Kick-off: axial fan for our air coolers

Our cooler customers want a ready-to-mount mains fan that draws room air in through a guard and blows it out through the panel opening into the cooler. At present they fit a fan, a guard and a wiring box separately, which costs them time on every unit. We plan 50,000 a year. Parts and labour must stay under 28 euros.

**Mounting.** Four M6 bolts on a 360 mm circle, on a flat panel. The cooler's air ring is fixed: 310 mm bore, 315 mm outside, standing 20 mm proud of the panel on the fan's side. We have 120 mm of room in front of the panel and 50 mm behind it. The fan may weigh 4 kg at most and must work with its shaft level or upright.

**Duty.** At least 1,400 m³/h in free air, on 230 V, 50 Hz, single phase, drawing no more than 100 W. Noise: 65 dB(A) at most at 1 m. It runs for ten years with up to 100 starts a day. If ice blocks the wheel, the fan must protect itself and start again once it has cooled.

**Surroundings.** Cold rooms from -25 to +40 °C, with condensation and defrost water. The wiring space must reach IP54. The installer brings one 7 mm three-core cable and needs to reach the terminals from the front. Provide a second cable entry that stays shut until it is needed.

**Safety.** No opening in the guard, or between guard and panel, may be wider than 9 mm, including when a finger pushes on the guard with 10 N. All exposed metal of the motor must be earthed.

The cooler supplies the switch and fuse. Layout, materials, processes and suppliers are open.

---

**What the air ring and the cold room ask for**

The ring's 310 mm bore sets the wheel: 299 mm across leaves 5.5 mm all round. On 50 Hz the choice is a two-pole or a four-pole motor. Two poles would turn the wheel at about 2,750 rpm, with a tip speed of 43 m/s against 21 m/s. Doubling the speed adds roughly 15 dB and quadruples the pull on the blades. With 65 dB(A) allowed, I take four poles and expect about 1,330 rpm.

I estimate the torque at 0.3 N m, so the shaft gives 0.3 × 139 rad/s = 42 W. A shaded-pole motor at 30% efficiency would draw 140 W, which is over the limit. An electronic motor would draw less, but the 28 euros leave little for its circuit. A capacitor motor should draw about 80 W.

**A motor that sits inside the wheel**

An ordinary motor with the wheel on its shaft end needs about 74 mm for stack, coil ends and bearings, 42 mm for a hub and 46 mm for the wiring box. That is 162 mm of the 170 available before any running clearance, and the hub is an extra piece. With the rotor outside the stator, the blades sit round the motor itself. The fan is then 145.5 mm deep: 106.5 mm in front of the panel and 39 mm behind.

**One basket to guard and to carry**

A spider of four 20 × 2 mm strips could carry the motor. A quarter of the weight, 9 N, on a 138 mm lever gives 93 MPa. But it would still need a grille with its own fixings. A welded wire basket does both jobs, and the cost limit decides for it.

Each arm is a hairpin of 4 mm C10C wire whose loop is the foot. Its two legs see 9 N × 138 mm / 12.6 mm³ = 99 MPa, even if the rings give no help. The loop is 7.2 mm wide, about 7 mm after powder coating, and takes the M6 bolt directly.

The rings are 2.3 mm wire. Neighbours leave 7.2 mm on the face, 4.95 mm on the side and 6.7 mm at the corner. Between arms alone, an outer ring would span 235 mm and give over 2 mm under 10 N, opening the corner past 9 mm. Four ribs halve the span and bring this down to about 0.3 mm a ring. They stop short of the dish, where the widest ring spans 132 mm and gives about 0.4 mm. The middle of the face is dished at 28° so that the wiring box sinks into it.

The side takes nine rings, 7.25 mm apart. Seven at 9 mm would leave 10.35 mm at the panel, 6.7 mm between rings and 8.1 mm at the corner. That is too wide at the panel, and too wide above the air ring, where the blade tips run only 10.5 mm inside the side rings. ISO 13857 asks for 10 mm behind slots of 4 to 6 mm, 20 mm behind those of 6 to 8 mm and 80 mm behind those of 8 to 10 mm. With both neighbours giving way under 10 N, the side slots open to 4.95 + 2 × 0.3 = 5.6 mm. The corner opens to 6.7 + 2 × 0.3 = 7.3 mm, and the blades are 30 mm away from it. At the panel the lowest ring leaves 7.85 + 0.3 = 8.2 mm.

**Five steel blades on a band**

A moulded plastic wheel would have to grip a rotor round windings that may reach 150 °C in a stall, and creep would loosen it. I use five S355 blades, 1.21 mm thick, welded to a steel band.

At three quarters of the radius the chord stands at about 30°, a pitch of 400 mm. Outside the band the wheel sweeps 0.063 m² × 0.40 m × 1,330 × 60 = about 2,010 m³/h, so 1,400 m³/h asks for 70% of it.

A blade weighs about 0.12 kg with its middle near 0.1 m. At 1,500 rpm it pulls with 0.12 × 0.1 × 157² = about 300 N. Spread over the weld that is small; bending at the weld's ends matters more. A 4 mm high bead therefore runs out from the root. I estimate 84 MPa at the trailing end, still to be tested.

The band grips the rotor by 0.08 mm. At -25 °C an aluminium rotor shrinks up to 11e-6 × 45 × 92 = 0.046 mm more than the steel, so 0.034 mm of grip remains at nominal sizes; the tolerances of both diameters must be set to keep some of it.

**Holding a 0.3 mm air gap**

The stator measures 67.4 mm and the rotor bore 68 mm. Both stacks have 61 sheets of insulated M400-50A, 0.5 mm thick, 30.5 mm high in all. A stack cast 0.1 mm off centre would take a third of the gap. So the rotor sheets are pierced 0.125 mm small a side and bored after casting, in one chucking with the hub.

The rotor bell is A380, cast round its stack. One shot makes the cage, cup, hub and cooling fins. Each of the 22 bars has 24 mm² to make up for the alloy's modest conductivity.

Two 6900 bearings sit 73 mm apart between centres, with the stack between them. Their seats are in the tube of an A380 flange and are bored in line. The lower bearing is tight on the shaft, the upper one in the tube. In the cold the aluminium closes on the upper outer ring by up to 0.011 mm, so I specify C3 clearance. A 60 N wave spring takes out the play and carries the wheel, which weighs under 20 N.

**Keeping water out of the wiring**

Box and lid are flame-retardant PC-ABS. Both foam gaskets are 3 mm thick and are squeezed to 2.1 mm by hard stops. Steel sleeves carry the force of the box screws past the plastic. The flange's threads under the box are blind. The spare entry ends in a 1 mm knock-out.

The motor itself is not sealed. The bell's rim overlaps the flange's skirt by 4 mm without touching, and four holes drain the cup.

**Tools for 50,000 a year**

- Arms and ribs are bent by CNC, with inside bends of about one wire diameter; rings are rolled and butt welded. The guard is resistance welded in a jig and powder coated before any plastic is fitted.
- Plate and sheets are stamped; the plate's holes keep well clear of its edges.
- Blades are blanked, rolled to one camber radius, then beaded and trimmed in a press.
- The band is rolled and seam welded, and bored only after the blades are on.
- Flange and bell are die cast with draft, then turned on their seats. The C45 shaft is turned and ground.
- Box and lid are moulded with 1° draft and cored bosses; the ports need a side core. Gaskets are cut with a steel-rule die.

Bearings, clips, springs, screws, the gland, the terminal strip, the 3 µF capacitor and the 150 °C self-resetting cut-out are bought.

**Order of assembly**

1. Weld and coat the guard.
2. Line, wind and wedge the stator, lace in the cut-out and varnish the whole. Press the stator on the flange's tube against its shoulder and fit the circlip.
3. Cast and turn the bell and press in the shaft. Press on the bladed band, balance with clips, and press on the lower bearing.
4. Slide the rotor in. Fit the upper bearing, spring, washer and clip.
5. Screw on the guard, then fit the earth lug, base gasket and box with its gland.
6. Fit terminals and capacitor, connect, test and close the lid.

**Check against the brief**

- Bolts: met, four 7 mm loops on 360 mm.
- Air ring: met; 5.5 mm to the blades inside it and about 2.5 mm to the basket outside it.
- Room: met, 106.5 mm in front and 39 mm behind.
- Mass: met at 3.6 kg rated; there is room for a few hundred grams more.
- Flow, power and noise: to be tested, with all nine side rings fitted. I expect about 1,600 m³/h and 80 W. The blade pitch leaves only a modest reserve of flow; a steeper one would load the motor more.
- Ten years, 365,000 starts: to be tested, with the blade weld first. The life of the bearings' grease and of the capacitor isn't shown yet and has to be worked out for the running hours.
- Blocked wheel: to be tested; the cut-out opens the lead common to both windings.
- Cold, condensation and IP54: to be tested. The IP54 applies to the box.
- Shaft level or upright: not met yet. Bearings and spring hold the wheel either way, but with the shaft level the drain holes don't empty the motor fully. Upright with the box below, water can stand in the flange up to the coil ends. Before release, drains must be added at the cup's wall and in the flange.
- Cable entries and front access: met, with one M16 gland for 4 to 8 mm cable, one closed port and a lid with two screws.
- Openings: met while untouched, with 7.2 mm at worst between wires and 7.85 mm at the panel. Under 10 N a simple beam sum gives about 7.9 mm between wires and 8.2 mm at the panel, which is to be tested. The sum takes the ribs as fixed, but they hang on the rings alone, so their own give must be worked out first. The cooler's air ring stands behind the slot at the panel.
- Earth: to be tested. A lug and toothed washer earth the flange; continuity from there to the wheel and guard has to be measured.
- Cost: not costed. The basket that guards and carries, the one-shot bell and the plain capacitor motor serve it.

Three more weak spots remain. Above the air ring, the 10.5 mm from the side rings to the blade tips is only 0.5 mm more than the slots there ask for, so the distance must be measured with a side ring pushed in. The gland sits low in the dish, so its nut slackens about four turns but comes off only with the box unscrewed. The blades spring a little when they leave the press, which the die's tryout must settle.

design.py (build123d, millimetres) builds the pieces and their assembly, and ends with product, the parts list, where each made piece names the folder of its shop programs. Its other words: bodies: what moves as one, the first standing still; joins: how the copies of a body hold; joints: a tree, each at 0 in the pose drawn; flexible: thin and springy; cables: drawn only; order: each copy with the way it comes from, and how far; show: about six seconds of the product at work; stands: false if it is held, hung or bolted down; mounted: what a wall, door or bench holds; part_of: the larger machine; in_place: wound, tied or threaded where it sits; yearly: how many are made in a year; spec: the ratings, loads, sizes and flows of such a product. Part 1 of 2:

FILE: design.py
"""Axial fan, 300 mm, blowing: external-rotor motor in a welded wire basket, with a junction box."""
from math import atan2, cos, degrees, hypot, radians, sin, sqrt, tan

from build123d import *


# Guard. Heights are to the wires' centre lines.
BOLT_CIRCLE, FOOT_SLOT = 360, 7.2  # four M6 bolts; the slot is 7 once coated
BASKET_D, BASKET_DEPTH, ARM_Z = 320, 80, 117
ARM_WIRE, RING_WIRE, BEND_R, SET_DOWN = 4, 2.3, 6, 0.15
KNEE_R, DISH_ANGLE, ARM_END_R = 92, 28, 33
RIB_END_R, RIB_END_Z = 93.5, 45.5
FLAT_RINGS, FLAT_RING_R, FLAT_PITCH = 7, 157, 9.5
DISH_RINGS, DISH_RING_R, DISH_PITCH = 6, 91, 8.4
SIDE_RINGS, SIDE_RING_Z, SIDE_PITCH = 9, 106, 7.25
PLATE_D, PLATE_T, GUARD_SCREW_R = 90, 1.9, 38  # centre plate
ARM_ANGLES, RIB_ANGLES = (45, 135, 225, 315), (0, 90, 180, 270)
CROSSING = (ARM_WIRE + RING_WIRE) / 2 - SET_DOWN
ARM_HALF = (FOOT_SLOT + ARM_WIRE) / 2
SIDE_RING_R = (BASKET_D + RING_WIRE) / 2
LEG_R = SIDE_RING_R + CROSSING

# Wheel, 300 across; it turns anticlockwise seen from the box. A blade is drawn face up, x outward along the crest of its camber.
BLADES, BLADE_T, CAMBER_R = 5, 1.21, 220  # thickness and camber
BLADE_Z, BLADE_LEAN, BLADE_PITCH = 57, 9.5, 32.5
LEADING_EDGE, TRAILING_EDGE = ((85, 79.5), (97, 111)), ((147.5, -39), (95, -56.5))  # arcs from the root and back to it
TIP_MIDDLE, BLADE_CORNER_R = (146, 30), 2.5
ROOT_Y = range(-28, 39, 2)  # from the trailing to the leading edge
BEAD_ENDS, BEAD_R, BEAD_H = ((103, 62), (123, -24)), 5, 2
ROOT_BEAD_END, ROOT_BEAD_R, ROOT_BEAD_H = (85, -6), 14, 4  # runs out from the band and takes the bending off the weld's end
BAND_Z, BAND_H, BAND_T, BAND_GRIP = 30, 42, 1.5, 0.08
CLIP_PLACES, CLIP_BLADE = (0.48, 0.83, 0.88), 2  # along the leading edge of that blade
CLIP_W, CLIP_L, CLIP_T, CLIP_GRIP = 5, 8, 0.5, 0.2

# Motor, inside
STACK_Z, LAMINATIONS, LAM_T = 35.5, 61, 0.5  # a stack is made up to its height with a sheet more or less
STATOR_D, AIR_GAP, STATOR_SLOTS = 67.4, 0.3, 16
BORE_STOCK, BORE_RUN_OUT = 0.125, 1  # the rotor sheets are pierced small, and bored to size in the cast bell, true to its hub
SLOT_IN, SLOT_OUT, SLOT_MOUTH, SLOT_R, TOOTH_W = 20, 31.5, 2, 1, 4.6
PEGS, PEG_D, PEG_H, STATOR_PEG_R, ROTOR_PEG_R = 4, 2.5, 0.3, 17.5, 41.5  # half-sheared pegs interlock the sheets as they leave the die
COIL_GAP, COIL_H, COIL_SPLIT_R, COIL_R = 2.5, 9, 25.5, 30.5
LINER_T, LINER_CUFF, WEDGE_W, WEDGE_T = 0.25, 2, 5.4, 0.5
ROTOR_D, ROTOR_LAM_D, BARS, BAR_R = 92, 89, 22, 36.75
BAR_H, BAR_W, BAR_CORNER_R = 4, 6.5, 1.5  # 24 mm2: the cage is sized for the conductivity of the die-casting alloy
END_RING_H, COLLAR_D, CAST_WALL, CAST_FILLET = 8, 94, 3, 1
RIM_D, RIM_T, RIM_Z = 84, 2.5, 78
CUP_D, CUP_FLOOR, CUP_CORNER_R, LAND_H, LAND_STEP = 72, 5, 4, 13, 0.6  # the cup's end is turned as a land for the chuck
HUB_D, HUB_H, FIN_T, DRAIN_D, DRAIN_R = 20, 18, 2.4, 3, 28.5
FLANGE_Z, SKIRT_Z, DECK_Z, DECK_D, BOSS_D = 87.5, 74, 99, 62, 9
BOSS_H, DECK_BOSS_H, THREAD_DEPTH, DRILL_DEPTH = 8, 12.5, 8, 9.5  # the holes in the deck are blind, so that no water gets into the box
TUBE_Z, TUBE_D, TUBE_GRIP, TUBE_SHOULDER_D, TUBE_BORE, TUBE_LEAD = 20, 28, 0.05, 31, 20, (0.5, 12)
CIRCLIP_D, CIRCLIP_T, CIRCLIP_GROOVE_W = 26.6, 1.5, 1.6  # DIN 471, size 28
SHAFT_D, BEARING_D, BEARING_W, INNER_RING_D, SEAT_CHAMFER = 10, 22, 6, 13.8, 0.5  # bearings 6900, each with one tight ring
JOURNAL_D, LOWER_SEAT_D = 10.005, 22.005  # k5 and H6: the lower bearing is pressed on the shaft and slides into the tube
SLIDING_D, UPPER_SEAT_D = 9.99, 21.99  # g5 and M7: the upper one is pressed into the tube, and the spring pushes its inner ring along
HEAD_D, HEAD_GRIP, SHAFT_COLLAR_D, SHAFT_ENDS, SHAFT_CHAMFER, RELIEF_W, RELIEF_D = 11, 0.04, 13.5, (0.5, 105.5), 0.5, 1.1, 9.4
GROOVE_D, GROOVE_W, E_CLIP_T, WAVE_H = 8, 1.05, 1, 2  # clip DIN 6799, size 8
THRUST_D, THRUST_BORE, THRUST_T = 18, 10.5, 1.6  # washer ISO 7092, size 10
M4, M4_CORE, M4_CLEAR, WASHER_T, PLAIN_WASHER_T, LUG_T, LEAD_HOLE_D = 4, 3.3, 4.5, 0.5, 0.8, 0.8, 8
BOX_SCREWS, LEAD_AT, EARTH_AT = [(20, 9), (-20, 9), (-9, -20), (9, -20)], (-9, 20), (9, 20)
LEAD_D, LEAD_OFFSETS = 1.6, [(-1.2, -0.7), (0, 1.4), (1.2, -0.7)]
DECK_SCREWS = [*BOX_SCREWS, EARTH_AT]
STACK_H = LAMINATIONS * LAM_T
STACK_TOP = STACK_Z + STACK_H
COIL_TOP = STACK_TOP + COIL_GAP + COIL_H
LINER_L = STACK_H + 2 * LINER_CUFF
ROTOR_BORE = STATOR_D + 2 * AIR_GAP
PIERCED_BORE = ROTOR_BORE - 2 * BORE_STOCK
BAND_BORE = ROTOR_D - BAND_GRIP
BAND_D = ROTOR_D + 2 * BAND_T
E_CLIP_Z = DECK_Z + WAVE_H + THRUST_T
GROOVE_Z = E_CLIP_Z + E_CLIP_T - GROOVE_W
TUBE_MIDDLE = (TUBE_Z + DECK_Z) / 2

# Junction box
BOX_W, RIM_W, LID_W, SIDE_R, CORNER_R = 100, 104, 102.6, 300, 30
SEAM_Z, RIM_H, LID_H, LID_EDGE_R, INSIDE_R, WALL, DRAFT = 133.5, 3, 12, 2, 1, 2.5, 1
EAR_X, EAR_R, EAR_ROOT, BOX_EAR_H, LID_EAR_H = 57.5, 5.5, 13, 12, 6
EAR_SLOT_X, EAR_SLOT, EAR_CORES, EAR_CORE_D, EAR_SKIN = 52, (16, 3.2), (107.4, 11.8), 3, 1.5  # ears cored from below
HEAD_SEAT_D, HEAD_SEAT_H, LID_PILOT = 8.2, 1.8, 3.1
PANEL_W, PANEL_Y, PORT_X, PORT_Z, PORT_BOSS_D, PORT_BOSS_H = 62, 50.3, 18, 115, 24, 0.7
PORT_D, PORT_CORE, PORT_THREAD, GLAND_THREAD = 16, 14.5, 9, 8  # M16 x 1.5
PORT_L, PORT_PAD_W, MEMBRANE = 13, 21, 1  # the spare port ends in a knock-out
O_RING_CORD, O_RING_SEAT_D, O_RING_SEAT_H, GLAND_COLLAR_D = 1.5, 19.6, 1.2, 22.5
GASKET_T, GASKET_GAP, GASKET_W, LIP = 3, 2.1, 3, 1.3  # foam gaskets, squeezed 30 %
CAP_D, CAP_H, WINDOW_W, POST_H, SLEEVE_D = 21, 6, 12, 12, 6  # inside of the box
STRIP_Y, POLE_PITCH, STRIP_W, STRIP_H, STRIP_PILOT = -7, 12, 20, 9, 2.3
CAPACITOR, CAPACITOR_AT, TAB_AT, TAB_T, TAB_PILOT = (37, 15, 26), (-3, 35), (22, 35), 2, 2.8
BOX_Z = DECK_Z + GASKET_GAP
FLOOR_Z = BOX_Z + WALL
PORT_Y = -PANEL_Y - PORT_BOSS_H
EARS = [(EAR_X, 0), (-EAR_X, 0)]
STRIP_POSTS = [(POLE_PITCH, STRIP_Y), (-POLE_PITCH, STRIP_Y)]
POLES = [POLE_PITCH * (k - 1.5) for k in range(4)]  # U1 (line), U2 (neutral), Z1, earth

UP = (Align.CENTER, Align.CENTER, Align.MIN)
DOWN = (Align.CENTER, Align.CENTER, Align.MAX)


def level(z):
    return Plane.XY.offset(z)


def slope(angle):
    return tan(radians(angle))


def tube(outside, bore, height):
    with BuildPart() as part:
        with BuildSketch():
            Circle(outside / 2)
            Circle(bore / 2, mode=Mode.SUBTRACT)
        extrude(amount=height)
    return part.part


def turned(points):
    """A body of revolution about z; points are (r, z) or (r, z, corner radius)."""
    with BuildPart() as part:
        with BuildSketch(Plane.XZ) as profile:
            Polygon(*[p[:2] for p in points], align=None)
            for r, z, radius in (p for p in points if len(p) == 3):
                fillet(profile.vertices().sort_by_distance((r, z))[0], radius)
        revolve(axis=Axis.Z)
    return part.part


# ---- Guard

def arm_points(side):
    """Corners of one leg of a hairpin, from the centre plate to the bolt."""
    seat, foot = FLANGE_Z + PLATE_T + ARM_WIRE / 2, ARM_Z + ARM_WIRE - BASKET_DEPTH
    dish, leg = KNEE_R - (ARM_Z - seat) / slope(DISH_ANGLE), sqrt(LEG_R**2 - ARM_HALF**2)
    corners = (ARM_END_R, seat), (dish, seat), (KNEE_R, ARM_Z), (leg, ARM_Z), (leg, foot), (BOLT_CIRCLE / 2, foot)
    return [Vector(x, side * ARM_HALF, z) for x, z in corners]


RIB_POINTS = [Vector(RIB_END_R, 0, ARM_Z), Vector(LEG_R, 0, ARM_Z), Vector(LEG_R, 0, RIB_END_Z)]
FACE_RING_RADII = [FLAT_RING_R - k * FLAT_PITCH for k in range(FLAT_RINGS)] + [DISH_RING_R - k * DISH_PITCH for k in range(DISH_RINGS)]


def ring_height(r):
    """Where a face ring of radius r touches the arms from below."""
    x = sqrt(r**2 - ARM_HALF**2)
    if x > KNEE_R:
        return ARM_Z - CROSSING
    return ARM_Z - (KNEE_R - x) * slope(DISH_ANGLE) - CROSSING * hypot(1, slope(DISH_ANGLE) * r / x)


def make_arm():
    out, back = arm_points(-1), arm_points(1)
    with BuildPart() as arm:
        with BuildLine() as path:
            FilletPolyline(*out, radius=BEND_R)
            ThreePointArc(out[-1], out[-1] + (ARM_HALF, ARM_HALF, 0), back[-1])
            FilletPolyline(*back[::-1], radius=BEND_R)
        with BuildSketch(Plane(out[0], z_dir=(1, 0, 0))):
            Circle(ARM_WIRE / 2)
        sweep(path=path.wire())
    return arm.part


def make_rib():
    with BuildPart() as rib:
        with BuildLine() as path:
            FilletPolyline(*RIB_POINTS, radius=BEND_R)
        with BuildSketch(Plane(RIB_POINTS[0], z_dir=(1, 0, 0))):
            Circle(ARM_WIRE / 2)
        sweep(path=path.wire())
        chamfer(rib.faces().filter_by(GeomType.PLANE).edges(), 0.5)
    return rib.part


def make_ring(radius):
    with BuildPart() as ring:
        Torus(radius, RING_WIRE / 2)
    return ring.part


GUARD_SCREWS = [(GUARD_SCREW_R * cos(radians(a)), GUARD_SCREW_R * sin(radians(a))) for a in RIB_ANGLES]
PLATE_BORE = DECK_D + 0.6


def make_centre_plate():
    with BuildPart() as plate:
        add(tube(PLATE_D, PLATE_BORE, PLATE_T))
        with Locations(*GUARD_SCREWS):
            Hole(M4_CLEAR / 2)
    return plate.part


# ---- Wheel

BLADE_PLACE = Pos(0, 0, BLADE_Z) * Rot(Y=BLADE_LEAN) * Rot(X=BLADE_PITCH)


def on_camber(x, y, below=0):
    return Vector(x, y, sqrt((CAMBER_R - below) ** 2 - y**2) - CAMBER_R)


ROOT_BEAD_CENTRE = on_camber(*ROOT_BEAD_END, ROOT_BEAD_R - ROOT_BEAD_H)


def bead(start, end, radius, height, below):
    """A round-ended ridge that follows the camber."""
    (x0, y0), (x1, y1) = start, end
    spine = [on_camber(x, y, radius - height) for x, y in (start, ((x0 + x1) / 2, (y0 + y1) / 2), end)]
    arc = Edge.make_three_point_arc(*spine)
    ends = [Plane(arc @ k, x_dir=arc.arc_center - arc @ k, z_dir=(arc % k) * (2 * k - 1)) for k in (0, 1)]
    with BuildPart() as ridge:
        with BuildSketch(ends[0]):
            Circle(radius - below)
        sweep(path=arc)
        with Locations(*ends):
            Sphere(radius - below, arc_size1=0, align=None)
    return ridge.part


def blade_form(below):
    """What lies under the cambered face and its two beads, that far below the blade's upper side."""
    outer_bead = bead(*BEAD_ENDS, BEAD_R, BEAD_H, below)
    with BuildPart() as form:
        add(outer_bead)
        with Locations(Pos(ROOT_BEAD_CENTRE) * Rot(Y=90)):
            Cylinder(ROOT_BEAD_R - below, ROOT_BEAD_CENTRE.X, align=DOWN)
            Sphere(ROOT_BEAD_R - below, arc_size1=0, align=None)
        with Locations(Pos(0, 0, -CAMBER_R) * Rot(Y=90)):
            Cylinder(CAMBER_R - below, 1.2 * TIP_MIDDLE[0], align=UP)
    return form.part


def root_height(y, below):
    ridge = ROOT_BEAD_CENTRE.Z + sqrt(max((ROOT_BEAD_R - below) ** 2 - (y - ROOT_BEAD_CENTRE.Y) ** 2, 0))
    return max(on_camber(0, y, below).Z, ridge)


def root_point(y):
    """Where the blade's square-cut root touches the band, with its upper or its lower edge."""
    edges = [Vector(0, y, root_height(y, below)).rotate(Axis.X, BLADE_PITCH) for below in (0, BLADE_T)]
    return max(sqrt((BAND_D / 2) ** 2 - p.Y**2) / cos(radians(BLADE_LEAN)) - p.Z * slope(BLADE_LEAN) for p in edges), y


ROOT = [root_point(y) for y in ROOT_Y]


def blade_outline():
    with BuildSketch() as outline:
        with BuildLine():
            Spline(*ROOT)
            ThreePointArc(ROOT[-1], *LEADING_EDGE)
            ThreePointArc(LEADING_EDGE[1], TIP_MIDDLE, TRAILING_EDGE[0])
            ThreePointArc(*TRAILING_EDGE, ROOT[0])
        make_face()
        fillet(outline.vertices().sort_by(Axis.X)[-2:], BLADE_CORNER_R)
    return outline.sketch


def make_blade():
    upper, lower, outline = blade_form(0), blade_form(BLADE_T), blade_outline()
    with BuildPart() as blade:
        extrude(outline, 35, both=True)
        add(upper, mode=Mode.INTERSECT)
        add(lower, mode=Mode.SUBTRACT)
    return blade.part


def make_blade_band():
    """It is bored to size after the blades are welded on."""
    return tube(BAND_D, BAND_BORE, BAND_H)


def make_balance_clip():
    """Its jaws reach along +x from the blade's edge."""
    gap = BLADE_T - 2 * CLIP_GRIP
    with BuildPart() as clip:
        with BuildSketch(Plane.XZ):
            with Locations((CLIP_L, 0)):
                SlotCenterToCenter(2 * CLIP_L, gap + 2 * CLIP_T)
                SlotCenterToCenter(2 * CLIP_L, gap, mode=Mode.SUBTRACT)
            Rectangle(2 * CLIP_L, CLIP_L, mode=Mode.INTERSECT)
        extrude(amount=CLIP_W / 2, both=True)
    return clip.part


def clip_place(along):
    edge = Edge.make_three_point_arc(ROOT[-1], *LEADING_EDGE)
    inward = (edge % along).cross(Vector(0, 0, 1))
    at, jaw = [on_camber(p.X, p.Y, BLADE_T / 2) for p in (edge @ along - inward * 0.2, edge @ along + inward * CLIP_L)]
    middle = (at + jaw) / 2
    return BLADE_PLACE * Plane(at, x_dir=jaw - at, z_dir=(0, middle.Y, middle.Z + CAMBER_R)).location


# ---- Motor

def stator_slot():
    """Corners (x, y) of the slot on the x axis; the teeth beside it have parallel sides."""
    half = 180 / STATOR_SLOTS
    inner, outer = [x * slope(half) - TOOTH_W / 2 / cos(radians(half)) for x in (SLOT_IN, SLOT_OUT)]
    return [(SLOT_OUT, outer), (SLOT_IN, inner), (SLOT_IN, -inner), (SLOT_OUT, -outer)]


def slot_face(inset=0):
    with BuildSketch() as slot:
        Polygon(*stator_slot(), align=None)
        fillet(slot.vertices(), SLOT_R)
        if inset:
            offset(amount=-inset)
    return slot.sketch


def interlocked(sheet, radius, height):
    """Pegs above, pits below."""
    with BuildPart() as part:
        add(sheet)
        with PolarLocations(radius, PEGS):
            Cylinder(PEG_D / 2, PEG_H, align=UP, mode=Mode.SUBTRACT)
            with Locations((0, 0, height)):
                Cylinder(PEG_D / 2, PEG_H, align=UP)
    return part.part


def make_stator_lamination():
    slot = slot_face()
    with BuildPart() as lamination:
        with BuildSketch():
            Circle(STATOR_D / 2)
            Circle(TUBE_D / 2, mode=Mode.SUBTRACT)
            with PolarLocations(0, STATOR_SLOTS):
                add(slot, mode=Mode.SUBTRACT)
            with PolarLocations(STATOR_D / 2, STATOR_SLOTS):
                Rectangle(SLOT_OUT - SLOT_IN, SLOT_MOUTH, mode=Mode.SUBTRACT)
        extrude(amount=LAM_T)
    return interlocked(lamination.part, STATOR_PEG_R, LAM_T)


def make_slot_liner():
    """Film that lines the slot up to its mouth, and stands out of the stack at both ends."""
    outer, inner = slot_face(), slot_face(LINER_T)
    with BuildPart() as liner:
        with BuildSketch():
            add(outer)
            add(inner, mode=Mode.SUBTRACT)
            with Locations((SLOT_OUT, 0)):
                Rectangle(SLOT_MOUTH, SLOT_MOUTH, mode=Mode.SUBTRACT)
        extrude(amount=LINER_L)
    return liner.part


def make_slot_wedge():
    """A strip that shuts the slot's mouth behind the wire; drawn flat, x along the slot."""
    with BuildPart() as wedge:
        Box(LINER_L, WEDGE_W, WEDGE_T, align=(Align.MIN, Align.CENTER, Align.MIN))
    return wedge.part


def make_winding(first_slot, inner_r, outer_r):
    """Four poles, two slots each."""
    slot = split(slot_face(LINER_T), Plane.YZ.offset(SLOT_OUT - LINER_T - WEDGE_T), Keep.BOTTOM)
    head = turned([(inner_r, 0), (outer_r, 0), (outer_r, COIL_H, 2), (inner_r, COIL_H, 2)])  # the end turns as one ring
    with BuildPart() as winding:
        with Locations(Pos(0, 0, -COIL_GAP) * Rot(X=180), Pos(0, 0, STACK_H + COIL_GAP)):
            add(head)
        with BuildSketch(level(-COIL_GAP)):
            for k in (first_slot, first_slot + 1):
                with PolarLocations(0, 4, k * 360 / STATOR_SLOTS):
                    add(slot)
        extrude(amount=STACK_H + 2 * COIL_GAP)
    return winding.part


def make_rotor_lamination(height=LAM_T, bore=ROTOR_BORE):
    with BuildPart() as lamination:
        with BuildSketch():
            Circle(ROTOR_LAM_D / 2)
            Circle(bore / 2, mode=Mode.SUBTRACT)
            with PolarLocations(BAR_R, BARS):
                RectangleRounded(BAR_H, BAR_W, BAR_CORNER_R, mode=Mode.SUBTRACT)
        extrude(amount=height)
    return interlocked(lamination.part, ROTOR_PEG_R, height)


def make_rotor_bell():
    """Cage bars, both end rings, jacket, labyrinth rim, finned cup and hub, cast as one round the stack. The band's seat is knurled."""
    bore, ring_z, ring_top, f = ROTOR_BORE / 2, STACK_Z - END_RING_H, BAND_Z + BAND_H, CAST_FILLET
    body = turned([
        (HEAD_D / 2, 0), (CUP_D / 2, 0, CUP_CORNER_R), (CUP_D / 2, LAND_H), (CUP_D / 2 + LAND_STEP, LAND_H),
        (bore + CAST_WALL, ring_z, f), (COLLAR_D / 2 - 0.2, ring_z), (COLLAR_D / 2, BAND_Z),
        (ROTOR_D / 2, BAND_Z), (ROTOR_D / 2, ring_top - 2), (ROTOR_D / 2 - 0.5, ring_top), (RIM_D / 2, ring_top, f),
        (RIM_D / 2 - 0.3, RIM_Z), (RIM_D / 2 - RIM_T + 0.3, RIM_Z), (RIM_D / 2 - RIM_T, ring_top, f), (bore + 0.8, ring_top),
        (bore + 0.4, STACK_TOP), (bore + 0.4, STACK_Z), (bore, STACK_Z),
        (bore, STACK_Z - BORE_RUN_OUT), (PIERCED_BORE / 2, STACK_Z - BORE_RUN_OUT), (CUP_D / 2 - CAST_WALL - 0.5, CUP_FLOOR, 2),
        (HUB_D / 2 + 1, CUP_FLOOR, 2), (HUB_D / 2, HUB_H), (HEAD_D / 2, HUB_H)])
    stack = make_rotor_lamination(STACK_H)
    with BuildPart() as fin:
        with BuildSketch(level(ring_z)):
            Rectangle(ROTOR_D / 2 - bore - 1, FIN_T, align=(Align.MIN, Align.CENTER))
        with BuildSketch(level(LAND_H)):
            Rectangle(1, FIN_T - 0.9, align=(Align.MIN, Align.CENTER))
        loft(ruled=True)
    with BuildPart() as bell:
        add(body)
        with PolarLocations(bore + 0.5, BARS):
            add(fin.part)
        with Locations((0, 0, STACK_Z)):
            add(stack, mode=Mode.SUBTRACT)
        with PolarLocations(DRAIN_R, 4):
            Cone(DRAIN_D / 2, DRAIN_D / 2 + 0.3, CUP_FLOOR, align=UP, mode=Mode.SUBTRACT)
    return bell.part

def make_shaft():
    """From the clip's end: sliding fit, tight journal, a collar between the lower inner ring and the hub, and a knurled head with a ground pilot."""
    (z0, z1), c, head, step = SHAFT_ENDS, SHAFT_CHAMFER, (HEAD_D + HEAD_GRIP) / 2, TUBE_Z + BEARING_W
    body = turned([
        (0, z1), (SLIDING_D / 2 - c, z1), (SLIDING_D / 2, z1 - c), (SLIDING_D / 2, step + 2), (JOURNAL_D / 2, step),
        (JOURNAL_D / 2, TUBE_Z), (SHAFT_COLLAR_D / 2, TUBE_Z), (SHAFT_COLLAR_D / 2, HUB_H), (head, HUB_H), (head, z0 + 3 * c), (head - c, z0), (0, z0)])
    grooves = (TUBE_Z, tube(HEAD_D, RELIEF_D, RELIEF_W)), (GROOVE_Z, tube(HEAD_D, GROOVE_D, GROOVE_W))
    with BuildPart() as shaft:
        add(body)
        for z, groove in grooves:
            with Locations((0, 0, z)):
                add(groove, mode=Mode.SUBTRACT)
    return shaft.part


def flange_blank(stock=0, draft=0):
    """Bearing tube with a knurled seat for the stator, deck, skirt and screw bosses. The casting has stock and draft on the faces that are turned."""
    s, w, f, lower, upper, (lead_r, lead_h) = stock, CAST_WALL, CAST_FILLET, LOWER_SEAT_D / 2 - stock, UPPER_SEAT_D / 2 - stock, TUBE_LEAD
    stator, deck, skirt, bore = (TUBE_D + TUBE_GRIP) / 2 + s, DECK_D / 2, ROTOR_D / 2, TUBE_BORE / 2
    body = turned([
        (lower, TUBE_Z - s), (stator - lead_r, TUBE_Z - s), (stator, TUBE_Z + lead_h), (stator + 2 * draft, STACK_TOP - s), (TUBE_SHOULDER_D / 2, STACK_TOP - s),
        (TUBE_SHOULDER_D / 2 + 0.6, DECK_Z - w, f), (deck - w - 0.6, DECK_Z - w, f), (deck - w, FLANGE_Z - w, f),
        (skirt - w, FLANGE_Z - w, f), (skirt - w + 0.6, SKIRT_Z), (skirt + s + draft, SKIRT_Z), (skirt + s, FLANGE_Z + s),
        (deck + s + draft, FLANGE_Z + s), (deck + s, DECK_Z + s), (upper, DECK_Z + s), (upper - draft, DECK_Z - BEARING_W + s),
        (bore, DECK_Z - BEARING_W + s), (bore - 0.8, TUBE_MIDDLE), (bore, TUBE_Z + BEARING_W - s), (lower - draft, TUBE_Z + BEARING_W - s)])
    with BuildPart() as blank:
        add(body)
        for z, height, places, inner, outer in ((FLANGE_Z, BOSS_H, GUARD_SCREWS, deck + 2, skirt - 1),
                                                (DECK_Z, DECK_BOSS_H, DECK_SCREWS, TUBE_D / 2 - 0.5, deck - 0.5)):
            with BuildSketch(level(z - w + 0.5)):  # the bosses run into the walls beside them
                for x, y in places:
                    with PolarLocations((inner + outer) / 2, 1, degrees(atan2(y, x))):
                        SlotOverall(outer - inner, BOSS_D)
            extrude(amount=w - 0.5 - height, taper=4)
    return blank.part


def make_stator_flange():
    blank, groove = flange_blank(), tube(TUBE_SHOULDER_D, CIRCLIP_D, CIRCLIP_GROOVE_W)
    with BuildPart() as flange:
        add(blank)
        with Locations((0, 0, STACK_Z - CIRCLIP_GROOVE_W)):
            add(groove, mode=Mode.SUBTRACT)
        with Locations(Pos(0, 0, DECK_Z), Pos(0, 0, TUBE_Z) * Rot(X=180)):
            Cone(TUBE_BORE / 2, BEARING_D / 2 + SEAT_CHAMFER, (BEARING_D - TUBE_BORE) / 2 + SEAT_CHAMFER, align=DOWN, mode=Mode.SUBTRACT)
        with Locations(*[(*at, FLANGE_Z) for at in GUARD_SCREWS]):
            Hole(M4 / 2, BOSS_H)
        with Locations(*[(*at, DECK_Z) for at in DECK_SCREWS]):
            CounterBoreHole(M4_CORE / 2, M4 / 2, THREAD_DEPTH, DRILL_DEPTH)
        with Locations((*LEAD_AT, DECK_Z)):
            Hole(LEAD_HOLE_D / 2, BOSS_H)
    return flange.part


# ---- Junction box

def box_outline(width):
    """A square with bowed sides and round corners; all widths are offsets of one shape."""
    grow = (width - BOX_W) / 2
    with BuildSketch() as outline:
        Rectangle(2 * width, 2 * width)
        for place in PolarLocations(SIDE_R - BOX_W / 2, 4).local_locations:
            with Locations(place):
                Circle(SIDE_R + grow, mode=Mode.INTERSECT)
        fillet(outline.vertices(), CORNER_R + grow)
    return outline.sketch


def ear_outline():
    """Two tapering ears with round tips; their roots lie in the wall."""
    with BuildSketch() as ears:
        with BuildLine():
            tip = CenterArc((EAR_X, 0), EAR_R, -55, 110)
            Polyline(tip @ 1, (BOX_W / 2 - 1, EAR_ROOT), (BOX_W / 2 - 1, -EAR_ROOT), tip @ 0)
        make_face()
        mirror(about=Plane.YZ)
    return ears.sketch


def floor_window():
    """Leads and earth screw come up through it."""
    with BuildSketch() as window:
        SlotCenterPoint((0, LEAD_AT[1]), EARTH_AT, WINDOW_W)
    return window.sketch


def drafted(outline, height, edge_radius=0):
    with BuildPart() as prism:
        extrude(outline, height, dir=(0, 0, 1), taper=DRAFT)
        if edge_radius:
            fillet(prism.edges().group_by(Axis.Z)[-1], edge_radius)
    return prism.part


def below_seam(outline, depth, edge_radius=0):
    return Pos(0, 0, SEAM_Z) * Rot(Y=180) * drafted(outline, depth, edge_radius)


PORT_FACE = Plane((0, PORT_Y, PORT_Z), x_dir=(1, 0, 0), z_dir=(0, -1, 0))


def port_pad():
    """A boss outside the wall and a pad inside it that carry a port's thread, and the hollow under them."""
    with BuildPart() as pad:
        with BuildSketch(Plane.XZ.offset(-PORT_Y - WALL)) as outline:
            with Locations((0, FLOOR_Z - 0.5)):
                Trapezoid(PORT_PAD_W + 0.6, PORT_Z + PORT_PAD_W / 2 - FLOOR_Z + 0.5, 90 - DRAFT, align=(Align.CENTER, Align.MIN))
            fillet(outline.vertices().group_by(Axis.Y)[-1], PORT_PAD_W / 2 - 0.5)
        extrude(amount=-PORT_L)
        split(bisect_by=Plane((0, PORT_Y + PORT_L, PORT_Z), z_dir=(0, -1, -slope(DRAFT))))
        with Locations(PORT_FACE):
            Cylinder(PORT_BOSS_D / 2, WALL + 0.2, align=DOWN)
    with BuildPart() as hollow:
        with BuildSketch(level(BOX_Z)):
            with Locations((0, PORT_Y + (PORT_L + 1) / 2)):
                Rectangle(PORT_PAD_W - 4, PORT_L - 5.5)
        extrude(amount=PORT_Z - BOX_Z, taper=DRAFT)
        with Locations(PORT_FACE):
            Cylinder(PORT_D / 2 + 2, PORT_L, align=DOWN, mode=Mode.SUBTRACT)
    return pad.part, hollow.part


def make_junction_box():
    depth, window, (pad, pad_core) = SEAM_Z - BOX_Z, floor_window(), port_pad()
    body, rim = below_seam(box_outline(BOX_W), depth, WALL), below_seam(box_outline(RIM_W), RIM_H)
    room, ears = below_seam(box_outline(BOX_W - 2 * WALL), depth - WALL, INSIDE_R), below_seam(ear_outline(), BOX_EAR_H)
    panel = below_seam(Pos(0, -PANEL_Y) * Rectangle(PANEL_W, 10, align=(Align.CENTER, Align.MIN)), depth)
    with BuildPart() as box:
        add([body, rim, ears, panel])
        add(room, mode=Mode.SUBTRACT)
        with BuildSketch(level(SEAM_Z - BOX_EAR_H)):
            with PolarLocations(EAR_SLOT_X, 2):
                SlotOverall(*EAR_SLOT, rotation=90)
        extrude(amount=BOX_EAR_H - WALL, taper=DRAFT, mode=Mode.SUBTRACT)
        with Locations(*[(x, y, SEAM_Z) for x, y in EARS]):
            Cone(LID_PILOT / 2 - 0.1, LID_PILOT / 2 + 0.1, BOX_EAR_H, align=DOWN, mode=Mode.SUBTRACT)
        with Locations((-PORT_X, 0, 0), (PORT_X, 0, 0)):
            add(pad)
            add(pad_core, mode=Mode.SUBTRACT)
        for x, depth in ((PORT_X, PORT_L + 1), (-PORT_X, PORT_L - MEMBRANE)):
            with Locations(PORT_FACE * Pos(x, 0)):
                CounterBoreHole(PORT_CORE / 2, PORT_D / 2, PORT_THREAD, depth)
                Hole(O_RING_SEAT_D / 2, O_RING_SEAT_H)
        # Floor: a cap over the shaft's end, posts, spacers that limit the gasket's squeeze; steel sleeves in them bear the screws' force
        with Locations((0, 0, BOX_Z)):
            Cone(CAP_D / 2 + WALL, CAP_D / 2 + WALL - 0.3, CAP_H + WALL, align=UP)
            Cone(CAP_D / 2, CAP_D / 2 - 0.2, CAP_H, align=UP, mode=Mode.SUBTRACT)
        for places, pilot in ((STRIP_POSTS, STRIP_PILOT), ([TAB_AT], TAB_PILOT)):
            with Locations(*[(x, y, FLOOR_Z) for x, y in places]):
                Cone(1.3 * pilot + 0.2, 1.3 * pilot, POST_H, align=UP)
                Cone(pilot / 2 - 0.1, pilot / 2 + 0.1, POST_H, align=UP, mode=Mode.SUBTRACT)
        with Locations(*[(x, y, DECK_Z) for x, y in BOX_SCREWS]):
            Cylinder(BOSS_D / 2, GASKET_GAP, align=UP)
            Cone(SLEEVE_D / 2 + 0.1, SLEEVE_D / 2 + 0.2, FLOOR_Z - DECK_Z, align=UP, mode=Mode.SUBTRACT)
        extrude(level(BOX_Z) * window, WALL, mode=Mode.SUBTRACT)
    return box.part


def make_lid():
    """Its underside, the seam, is z = 0."""
    body, rim = drafted(box_outline(LID_W), LID_H, LID_EDGE_R), drafted(box_outline(RIM_W), RIM_H)
    room, ears = drafted(box_outline(LID_W - 2 * WALL - 0.6), LID_H - WALL, INSIDE_R), drafted(ear_outline(), LID_EAR_H)
    recess = box_outline(RIM_W - 2 * LIP)
    with BuildPart() as lid:
        add([body, rim, ears])
        add(room, mode=Mode.SUBTRACT)
        extrude(recess, GASKET_GAP, mode=Mode.SUBTRACT)
        with GridLocations(*EAR_CORES, 2, 2):
            Cone(EAR_CORE_D / 2, EAR_CORE_D / 2 - 0.1, LID_EAR_H - EAR_SKIN, align=UP, mode=Mode.SUBTRACT)
        with Locations(*[(x, y, LID_EAR_H) for x, y in EARS]):
            Cone(HEAD_SEAT_D / 2, HEAD_SEAT_D / 2 + 0.1, HEAD_SEAT_H, align=DOWN, mode=Mode.SUBTRACT)
            Cone(M4_CLEAR / 2 - 0.1, M4_CLEAR / 2 + 0.1, LID_EAR_H, align=DOWN, mode=Mode.SUBTRACT)
    return lid.part


def make_lid_gasket():
    outside = RIM_W - 2 * LIP - 0.2
    outer, inner = box_outline(outside), box_outline(outside - 2 * GASKET_W - 0.2)
    with BuildPart() as gasket:
        with BuildSketch():
            add(outer)
            add(inner, mode=Mode.SUBTRACT)
        extrude(amount=GASKET_T)
    return gasket.part


def make_base_gasket():
    window = floor_window()
    with BuildPart() as gasket:
        with BuildSketch():
            Circle(DECK_D / 2)
            Circle(CAP_D / 2, mode=Mode.SUBTRACT)
            add(window, mode=Mode.SUBTRACT)
            with Locations(*BOX_SCREWS):
                Circle(BOSS_D / 2, mode=Mode.SUBTRACT)
        extrude(amount=GASKET_T)
    return gasket.part


# ---- Bought parts

def make_gland():
    """Cable gland M16 x 1.5: thread, collar, hexagon and ribbed dome nut. The cable is pushed through the slackened nut and its dust membrane."""
    nut = turned([(0, 5), (8, 5), (8, 6.5), (9, 6.5), (9, 22, 4.5), (4, 22), (3, 20), (0, 20)])
    with BuildPart() as gland:
        Cylinder(PORT_D / 2, GLAND_THREAD, align=DOWN)
        Cylinder(GLAND_COLLAR_D / 2, 1, align=UP)
        with BuildSketch():
            RegularPolygon(9.5, 6, major_radius=False)
        extrude(amount=5)
        add(nut)
        with BuildSketch(level(6.5)):
            for rib in range(-2, 3):
                with PolarLocations(8.9, 6, 30 + 8 * rib):
                    Rectangle(1, 0.8)
        extrude(amount=10)
        with Locations((0, 0, 22)):
            Hole(2.5, 8)
    return gland.part


def make_o_ring():
    with BuildPart() as ring:
        Torus((PORT_D + O_RING_CORD) / 2, O_RING_CORD / 2)
    return ring.part


def make_screw(d, length, head_d, head_h, point=0):
    """Pan head with a cross recess; point is the length of a tapping screw's tip."""
    tip = [(0.1 * d, -length), (d / 2, point - length)] if point else [(0.4 * d, -length), (d / 2, 0.12 * d - length)]
    body = turned([(0, -length), *tip, (d / 2, 0), (head_d / 2, 0), (head_d / 2, head_h, head_h / 2), (0, head_h)])
    with BuildPart() as screw:
        add(body)
        for plane in (Plane.XZ, Plane.YZ):
            with BuildSketch(plane):
                Polygon((0, 0.2 * head_h), (0.55 * d, head_h), (-0.55 * d, head_h), align=None)
            extrude(amount=0.12 * d, both=True, mode=Mode.SUBTRACT)
    return screw.part


def raceway(play=0):
    r, middle = INNER_RING_D / 2 + play, BEARING_W / 2
    return [(r, middle + 1.3 - play), (r - 0.7, middle + 1.3 - play), (r - 0.7, middle - 1.3 + play), (r, middle - 1.3 + play)]


def make_bearing_outer():
    r, w, inner = BEARING_D / 2, BEARING_W, INNER_RING_D / 2 + 0.05
    return turned([(inner, 0.3), (r - 1.5, 0.3), (r - 1.5, 0), (r, 0), (r, w), (r - 1.5, w), (r - 1.5, w - 0.3), (inner, w - 0.3), *raceway(0.05)])


def make_bearing_inner():
    bore, r = SHAFT_D / 2, INNER_RING_D / 2
    return turned([(r, 0), (bore, 0), (bore, BEARING_W), (r, BEARING_W), *raceway()])


def make_e_clip():
    with BuildPart() as clip:
        add(tube(2 * GROOVE_D, GROOVE_D, E_CLIP_T))
        with BuildSketch():
            Polygon((0, -3.3), (2.2, -3.3), (9, -5.4), (9, 5.4), (2.2, 3.3), (0, 3.3), align=None)
        extrude(amount=E_CLIP_T, mode=Mode.SUBTRACT)
    return clip.part


def make_circlip():
    with BuildPart() as clip:
        add(tube(CIRCLIP_D + 6.4, CIRCLIP_D, CIRCLIP_T))
        Box(CIRCLIP_D, 3, 2 * CIRCLIP_T, align=(Align.MIN, Align.CENTER, Align.CENTER), mode=Mode.SUBTRACT)
    return clip.part


def make_grommet():
    """Oversize in its hole, it closes round each of the motor's three leads."""
    r, w = LEAD_HOLE_D / 2 + 0.35, CAST_WALL
    body = turned([(0, 1.5), (r + 0.8, 1.5), (r + 0.8, 0), (r, 0), (r, -w), (r + 0.15, -w), (r - 0.8, -w - 1.5), (0, -w - 1.5)])
    with BuildPart() as grommet:
        add(body)
        with Locations(*LEAD_OFFSETS):
            Hole(LEAD_D / 2)
    return grommet.part


def make_earth_lug():
    with BuildPart() as lug:
        with BuildSketch():
            Circle(4)
            Rectangle(7.5, 3, align=(Align.MAX, Align.CENTER))
            Circle(2.15, mode=Mode.SUBTRACT)
        extrude(amount=LUG_T)
        with Locations((-6, 0)):
            Cylinder(1.5, 7, align=UP)
    return lug.part


def make_thermal_switch():
    with BuildPart() as switch:
        Box(6, 15, 3.5, align=UP)
        fillet(switch.edges().filter_by(Axis.Y), 1)
    return switch.part


def make_capacitor():
    with BuildPart() as capacitor:
        with Locations(CAPACITOR_AT):
            Box(*CAPACITOR, align=UP)
        fillet(capacitor.edges().filter_by(Axis.Z), 1.5)
        with BuildSketch(level(POST_H)):
            with Locations(TAB_AT):
                Circle(4.5)
                Rectangle(8, 9, align=(Align.MAX, Align.CENTER))
                Circle(2, mode=Mode.SUBTRACT)
        extrude(amount=TAB_T)
    return capacitor.part


def make_terminal_strip():
    with BuildPart() as strip:
        Box(4 * POLE_PITCH - 4, STRIP_W, STRIP_H, align=UP)
        with Locations((0, 0, STRIP_H)), GridLocations(POLE_PITCH, STRIP_W / 2, 4, 2):
            Cylinder(3, 7, align=UP)
            Cylinder(2, 7, align=UP, mode=Mode.SUBTRACT)
        with BuildSketch(Plane.XZ.offset(STRIP_W / 2), Plane.XZ.offset(3 - STRIP_W / 2)):
            with Locations(*[(x, STRIP_H / 2) for x in POLES]):
                Circle(2.2)
        extrude(amount=-3, mode=Mode.SUBTRACT)
        with Locations(*[(x, 0) for x, _ in STRIP_POSTS]):
            Hole(1.6)
    return strip.part


SWITCH_AT = (-(COIL_SPLIT_R + COIL_R) / 2, 0, COIL_TOP)  # on the main winding, which heats fastest in a stall
SLOTS = [Rot(Z=k * 360 / STATOR_SLOTS) for k in range(STATOR_SLOTS)]
WHEEL = [Rot(Z=k * 360 / BLADES) for k in range(BLADES)]

if __name__ == "__main__":
    arm, rib, side_ring, blade, clip = make_arm(), make_rib(), make_ring(SIDE_RING_R), make_blade(), make_balance_clip()
    butt_weld = Rot(Z=ARM_ANGLES[2])  # each ring's ends are butt welded between the legs of an arm
    rings = [Pos(0, 0, ring_height(r)) * butt_weld * make_ring(r) for r in FACE_RING_RADII]
    stator_lamination, rotor_lamination = make_stator_lamination(), make_rotor_lamination()
    liner, wedge, sleeve = make_slot_liner(), make_slot_wedge(), tube(SLEEVE_D, 4.3, FLOOR_Z - DECK_Z)
    outer, inner = make_bearing_outer(), make_bearing_inner()
    lock_washer, guard_screw, box_screw = tube(8, 4.3, WASHER_T), make_screw(M4, 10, 8, 3.1), make_screw(M4, 12, 8, 3.1)
    lid_screw, strip_screw = make_screw(3.9, 16, 7.4, 3.2, 3.1), make_screw(2.9, 19, 5.5, 2.4, 2.3)
    plain_washer, spring_washer = tube(9, 4.3, PLAIN_WASHER_T), tube(9, 4.3, WASHER_T)
    stack, bearings = [STACK_Z + k * LAM_T for k in range(LAMINATIONS)], (TUBE_Z, DECK_Z - BEARING_W)
    assembly = Compound(children=[
        Pos(0, 0, FLANGE_Z) * make_centre_plate(),  # Centre plate-1
        *[Rot(Z=a) * arm for a in ARM_ANGLES],  # Arm
        *[Rot(Z=a) * rib for a in RIB_ANGLES],  # Rib
        rings[0],  # Face ring A-1
        rings[1],  # Face ring B-1
        rings[2],  # Face ring C-1
        rings[3],  # Face ring D-1
        rings[4],  # Face ring E-1
        rings[5],  # Face ring F-1
        rings[6],  # Face ring G-1
        rings[7],  # Face ring H-1
        rings[8],  # Face ring I-1
        rings[9],  # Face ring J-1
        rings[10],  # Face ring K-1
        rings[11],  # Face ring L-1
        rings[12],  # Face ring M-1
        *[Pos(0, 0, SIDE_RING_Z - k * SIDE_PITCH) * butt_weld * side_ring for k in range(SIDE_RINGS)],  # Side ring
        make_stator_flange(),  # Stator flange-1
        *[Pos(0, 0, z) * stator_lamination for z in stack],  # Stator lamination
        *[slot * Pos(0, 0, STACK_Z - LINER_CUFF) * liner for slot in SLOTS],  # Slot liner
        *[slot * Pos(SLOT_OUT - LINER_T, 0, STACK_Z - LINER_CUFF) * Rot(Y=-90) * wedge for slot in SLOTS],  # Slot wedge
        Pos(0, 0, STACK_Z) * make_winding(0, COIL_SPLIT_R, COIL_R),  # Main winding-1
        Pos(0, 0, STACK_Z) * make_winding(2, SLOT_IN, COIL_SPLIT_R - 0.5),  # Auxiliary winding-1
        Pos(0, 0, STACK_Z - CIRCLIP_T) * make_circlip(),  # Stator circlip-1
        Pos(SWITCH_AT) * make_thermal_switch(),  # Thermal switch-1
        Pos(*LEAD_AT, DECK_Z) * make_grommet(),  # Grommet-1
        *[Pos(0, 0, z) * outer for z in bearings],  # Bearing outer ring
        *[Pos(0, 0, z) * inner for z in bearings],  # Bearing inner ring
        *[Pos(0, 0, z) * rotor_lamination for z in stack],  # Rotor lamination
        make_rotor_bell(),  # Rotor bell-1
        make_shaft(),  # Shaft-1
        Pos(0, 0, DECK_Z) * tube(13.5, SHAFT_D + 0.5, WAVE_H),  # Wave spring-1
        Pos(0, 0, DECK_Z + WAVE_H) * tube(THRUST_D, THRUST_BORE, THRUST_T),  # Thrust washer-1
        Pos(0, 0, E_CLIP_Z) * make_e_clip(),  # Retaining clip-1
        Pos(0, 0, BAND_Z) * make_blade_band(),  # Blade band-1
        *[turn * BLADE_PLACE * blade for turn in WHEEL],  # Blade
        *[WHEEL[CLIP_BLADE] * clip_place(along) * clip for along in CLIP_PLACES],  # Balance clip
        *[Pos(x, y, FLANGE_Z + PLATE_T) * lock_washer for x, y in GUARD_SCREWS],  # Lock washer
        *[Pos(x, y, FLANGE_Z + PLATE_T + WASHER_T) * guard_screw for x, y in GUARD_SCREWS],  # Guard screw
        Pos(*EARTH_AT, DECK_Z) * lock_washer,  # Lock washer-5
        Pos(*EARTH_AT, DECK_Z + WASHER_T) * make_earth_lug(),  # Earth lug-1

        Pos(*EARTH_AT, DECK_Z + WASHER_T + LUG_T) * make_screw(M4, 8, 8, 3.1),  # Earth screw-1
        Pos(0, 0, DECK_Z) * make_base_gasket(),  # Base gasket-1
        make_junction_box(),  # Junction box-1
        *[Pos(x, y, DECK_Z) * sleeve for x, y in BOX_SCREWS],  # Sleeve
        *[Pos(x, y, FLOOR_Z) * plain_washer for x, y in BOX_SCREWS],  # Plain washer
        *[Pos(x, y, FLOOR_Z + PLAIN_WASHER_T) * spring_washer for x, y in BOX_SCREWS],  # Spring washer
        *[Pos(x, y, FLOOR_Z + PLAIN_WASHER_T + WASHER_T) * box_screw for x, y in BOX_SCREWS],  # Box screw
        Pos(0, STRIP_Y, FLOOR_Z + POST_H) * make_terminal_strip(),  # Terminal strip-1
        *[Pos(x, y, FLOOR_Z + POST_H + STRIP_H) * strip_screw for x, y in STRIP_POSTS],  # Strip screw
        Pos(0, 0, FLOOR_Z) * make_capacitor(),  # Capacitor-1
        Pos(*TAB_AT, FLOOR_Z + POST_H + TAB_T) * make_screw(3.5, 13, 6.6, 2.9, 2.8),  # Capacitor screw-1
        PORT_FACE * Pos(PORT_X, 0, -O_RING_SEAT_H / 2) * make_o_ring(),  # Gland seal-1
        PORT_FACE * Pos(PORT_X, 0) * make_gland(),  # Cable gland-1
        Pos(0, 0, SEAM_Z + GASKET_GAP - GASKET_T) * make_lid_gasket(),  # Lid gasket-1
        Pos(0, 0, SEAM_Z) * make_lid(),  # Lid-1
        *[Pos(x, y, SEAM_Z + LID_EAR_H - HEAD_SEAT_H) * lid_screw for x, y in EARS],  # Lid screw
    ])


def copies(name, count):
    return [f"{name}-{k + 1}" for k in range(count)]


def made(name, material, finish):
    return {name: {"folder": name.lower().replace(" ", "_"), "material": material, "finish": finish}}


def put(names, way, travel):
    return {"put": [names] if isinstance(names, str) else names, "from": way, "travel": travel}


def lead(colour, *points):
    return {"d": LEAD_D, "finish": f"{colour} plastic", "through": [["frame", list(at), list(way)] for at, way in points]}


BLACK, PLASTIC = "#2b2624 paint", "#35302d plastic"
BEARING = {"bought": "ball bearing 6900-2RZ C3, 10 x 22 x 6, grease for -40 to 150 C", "material": "bearing steel 100Cr6", "finish": "steel"}
TOP, BOTTOM, FRONT = (0, 0, 1), (0, 0, -1), (0, -1, 0)
FACE_RINGS = [f"Face ring {letter}" for letter in "ABCDEFGHIJKLM"]
face_rings, side_rings = [f"{name}-1" for name in FACE_RINGS], copies("Side ring", SIDE_RINGS)
arms, ribs, blades, clips = copies("Arm", 4), copies("Rib", 4), copies("Blade", BLADES), copies("Balance clip", len(CLIP_PLACES))
stator_stack, rotor_stack = copies("Stator lamination", LAMINATIONS), copies("Rotor lamination", LAMINATIONS)
windings = ["Main winding-1", "Auxiliary winding-1"]
liners, wedges = copies("Slot liner", STATOR_SLOTS), copies("Slot wedge", STATOR_SLOTS)
outers, inners = copies("Bearing outer ring", 2), copies("Bearing inner ring", 2)
U1, U2, Z1, PE = [(x, STRIP_Y + STRIP_W / 2 - 3, FLOOR_Z + POST_H + STRIP_H / 2) for x in POLES]


def into(terminal):
    x, y, z = terminal
    return ((x, y + 5, z), FRONT), (terminal, FRONT)


def motor_lead(colour, start, hole, terminal):
    """From the coil ends up through the grommet to a terminal."""
    x, y = LEAD_AT[0] + LEAD_OFFSETS[hole][0], LEAD_AT[1] + LEAD_OFFSETS[hole][1]
    return lead(colour, start, ((x, y, DECK_Z - 6), TOP), ((x, y, FLOOR_Z + 6), TOP), *into(terminal))


def capacitor_lead(x, terminal):
    top = FLOOR_Z + CAPACITOR[2]
    return lead("yellow", ((x, CAPACITOR_AT[1], top), TOP), ((x, 24, top + 4), FRONT), *into(terminal))


product = {
    "name": "Axial fan 300 mm with wire guard and junction box",
    "yearly": 50000,
    "pieces": {
        **made("Centre plate", "steel DC01", BLACK),
        **{name: piece for wire in ["Arm", "Rib", *FACE_RINGS, "Side ring"]
           for name, piece in made(wire, "cold-heading steel C10C", BLACK).items()},
        **made("Blade", "structural steel S355", BLACK),
        **made("Blade band", "structural steel S355", BLACK),
        **made("Stator flange", "aluminium A380", BLACK),
        **made("Rotor bell", "aluminium A380", BLACK),
        **made("Stator lamination", "electrical steel M400-50A", "steel"),  # the strip comes insulated on both faces
        **made("Rotor lamination", "electrical steel M400-50A", "steel"),  # the strip comes insulated on both faces
        **made("Slot wedge", "PET", "white plastic"),  # class F polyester laminate
        **made("Shaft", "steel C45", "steel"),
        **made("Junction box", "PC-ABS V0", PLASTIC),
        **made("Lid", "PC-ABS V0", PLASTIC),
        **made("Lid gasket", "foam", "black rubber"),  # self-adhesive closed-cell EPDM
        **made("Base gasket", "foam", "black rubber"),  # closed-cell EPDM
        "Main winding": {"bought": "motor winding 230 V, 115 ohm: 1950 turns of 0.24 enamelled wire, class F", "material": "copper", "finish": "copper", "grams": 130},
        "Auxiliary winding": {"bought": "motor winding 230 V, 129 ohm: 2070 turns of 0.23 enamelled wire, class F", "material": "copper", "finish": "copper", "grams": 125},
        "Slot liner": {"bought": "slot liner, class F polyester laminate 0.25, sold cut and creased", "material": "PET", "finish": "white plastic"},
        "Thermal switch": {"bought": "bimetal thermal cut-out 250 V 2.5 A, opens at 150 C, sleeved", "finish": "white plastic", "grams": 2},
        "Grommet": {"bought": "sealing grommet for three 1.6 mm leads, 8 mm hole in a 3 mm wall", "material": "rubber EPDM", "finish": "black rubber"},
        "Bearing outer ring": BEARING,
        "Bearing inner ring": BEARING,
        "Wave spring": {"bought": "crest-to-crest wave spring 10.5 x 13.5, 4.3 free, 60 N at 2", "material": "spring steel", "finish": "blackened steel"},
        "Thrust washer": {"bought": "small washer ISO 7092, 10.5 x 18 x 1.6", "material": "mild steel S235", "finish": "zinc steel"},
        "Retaining clip": {"bought": "DIN6799 8"},
        "Stator circlip": {"bought": "circlip DIN 471 28 x 1.5", "material": "spring steel", "finish": "blackened steel", "flexible": True},
        "Balance clip": {"bought": "barbed fan balancing clip 0.4 g", "material": "spring steel", "finish": "blackened steel", "flexible": True},
        "Lock washer": {"bought": "toothed lock washer DIN 6797 A4.3", "material": "spring steel", "finish": "zinc steel"},
        "Sleeve": {"bought": "steel spacer sleeve for M4, 4.3 x 6 x 4.6", "material": "mild steel S235", "finish": "zinc steel"},
        "Plain washer": {"bought": "ISO7089 M4"},
        "Spring washer": {"bought": "DIN137 M4"},
        "Guard screw": {"bought": "ISO7045 M4x10"},
        "Box screw": {"bought": "ISO7045 M4x12"},
        "Earth screw": {"bought": "ISO7045 M4x8"},
        "Earth lug": {"bought": "ring terminal M4, 0.75 mm2", "material": "copper", "finish": "tin"},
        "Terminal strip": {"bought": "mains supply terminal block, 4 poles (L, N, Z1, PE), 450 V 24 A", "material": "PA6", "finish": "white plastic", "grams": 18},
        "Strip screw": {"bought": "TAPPING 2.9x19"},
        "Capacitor": {"bought": "motor run capacitor 3 uF 450 V with leads and tab", "finish": "black plastic", "grams": 22},
        "Capacitor screw": {"bought": "TAPPING 3.5x13"},
        "Cable gland": {"bought": "cable gland M16 x 1.5, polyamide, IP68, for 4 to 8 mm cable", "material": "PA6", "finish": PLASTIC, "grams": 7,
                        "threads": [{"male": True, "d": PORT_D, "pitch": 1.5, "from": [0, 0, 0], "to": [0, 0, -GLAND_THREAD]}]},
        "Gland seal": {"bought": "ORING 16x1.5"},
        "Lid screw": {"bought": "TAPPING 3.9x16"},
    },
    "bodies": {"frame": ["Centre plate-1"],
               "wheel": ["Rotor bell-1", *rotor_stack, "Shaft-1", *inners, "Wave spring-1", "Thrust washer-1", "Retaining clip-1", "Blade band-1", *blades, *clips]},
    "joins": [
        *[[a, other, "weld"] for a in arms for other in ["Centre plate-1", *face_rings, *side_rings]],  # resistance welds
        *[[r, other, "weld"] for r in ribs for other in [*face_rings[:FLAT_RINGS], *side_rings]],
        *[[b, "Blade band-1", "weld"] for b in blades],  # TIG fillets
        *[[c, blades[CLIP_BLADE], "clamp"] for c in clips],
        *[[lower, upper, "glue"] for lower, upper in zip(stator_stack, stator_stack[1:])],  # the wound stator is dipped in varnish and baked
        *[[liner, sheet, "glue"] for liner in liners for sheet in (stator_stack[0], stator_stack[-1])],  # the varnish bonds them to every sheet
        *[[windings[k // 2 % 2], film, "glue"] for k in range(STATOR_SLOTS) for film in (liners[k], wedges[k])],
        *[[sheet, "Stator flange-1", "press"] for sheet in stator_stack],
        *[["Rotor bell-1", sheet, "overmould"] for sheet in rotor_stack],
        [outers[1], "Stator flange-1", "press"],
        [inners[0], "Shaft-1", "press"],
        ["Blade band-1", "Rotor bell-1", "press"],
        ["Shaft-1", "Rotor bell-1", "press"],
        ["Thermal switch-1", "Main winding-1", "glue"],  # laced in and varnished
        ["Retaining clip-1", "Shaft-1", "snap"],
        ["Stator circlip-1", "Stator flange-1", "snap"],
        ["Grommet-1", "Stator flange-1", "press"],
        ["Lid gasket-1", "Lid-1", "glue"],  # stuck into the lid's recess
    ],
    "joints": [{"name": "spin", "type": "hinge", "on": "frame", "moves": "wheel", "at": [0, 0, STACK_Z], "axis": [0, 0, 1]}],
    "cables": [  # line to the cut-out and on to both windings; main winding to neutral; auxiliary winding through the capacitor to neutral; earth
        motor_lead("brown", ((SWITCH_AT[0], 7.5, COIL_TOP + 2), (0, 1, 0)), 0, U1),
        motor_lead("blue", ((-11, 26, COIL_TOP), TOP), 1, U2),
        motor_lead("black", ((-2, 22.5, COIL_TOP), TOP), 2, Z1),
        lead("brown", ((SWITCH_AT[0] - 1, -7.5, COIL_TOP + 2), FRONT), ((-21, -19, COIL_TOP), BOTTOM)),
        lead("brown", ((SWITCH_AT[0] + 1, -7.5, COIL_TOP + 2), FRONT), ((-14, -18, COIL_TOP), BOTTOM)),
        capacitor_lead(-12, U2),
        capacitor_lead(6, Z1),
        lead("green", ((EARTH_AT[0] - 6, EARTH_AT[1], DECK_Z + WASHER_T + 7), TOP), *into(PE)),  # green and yellow
    ],
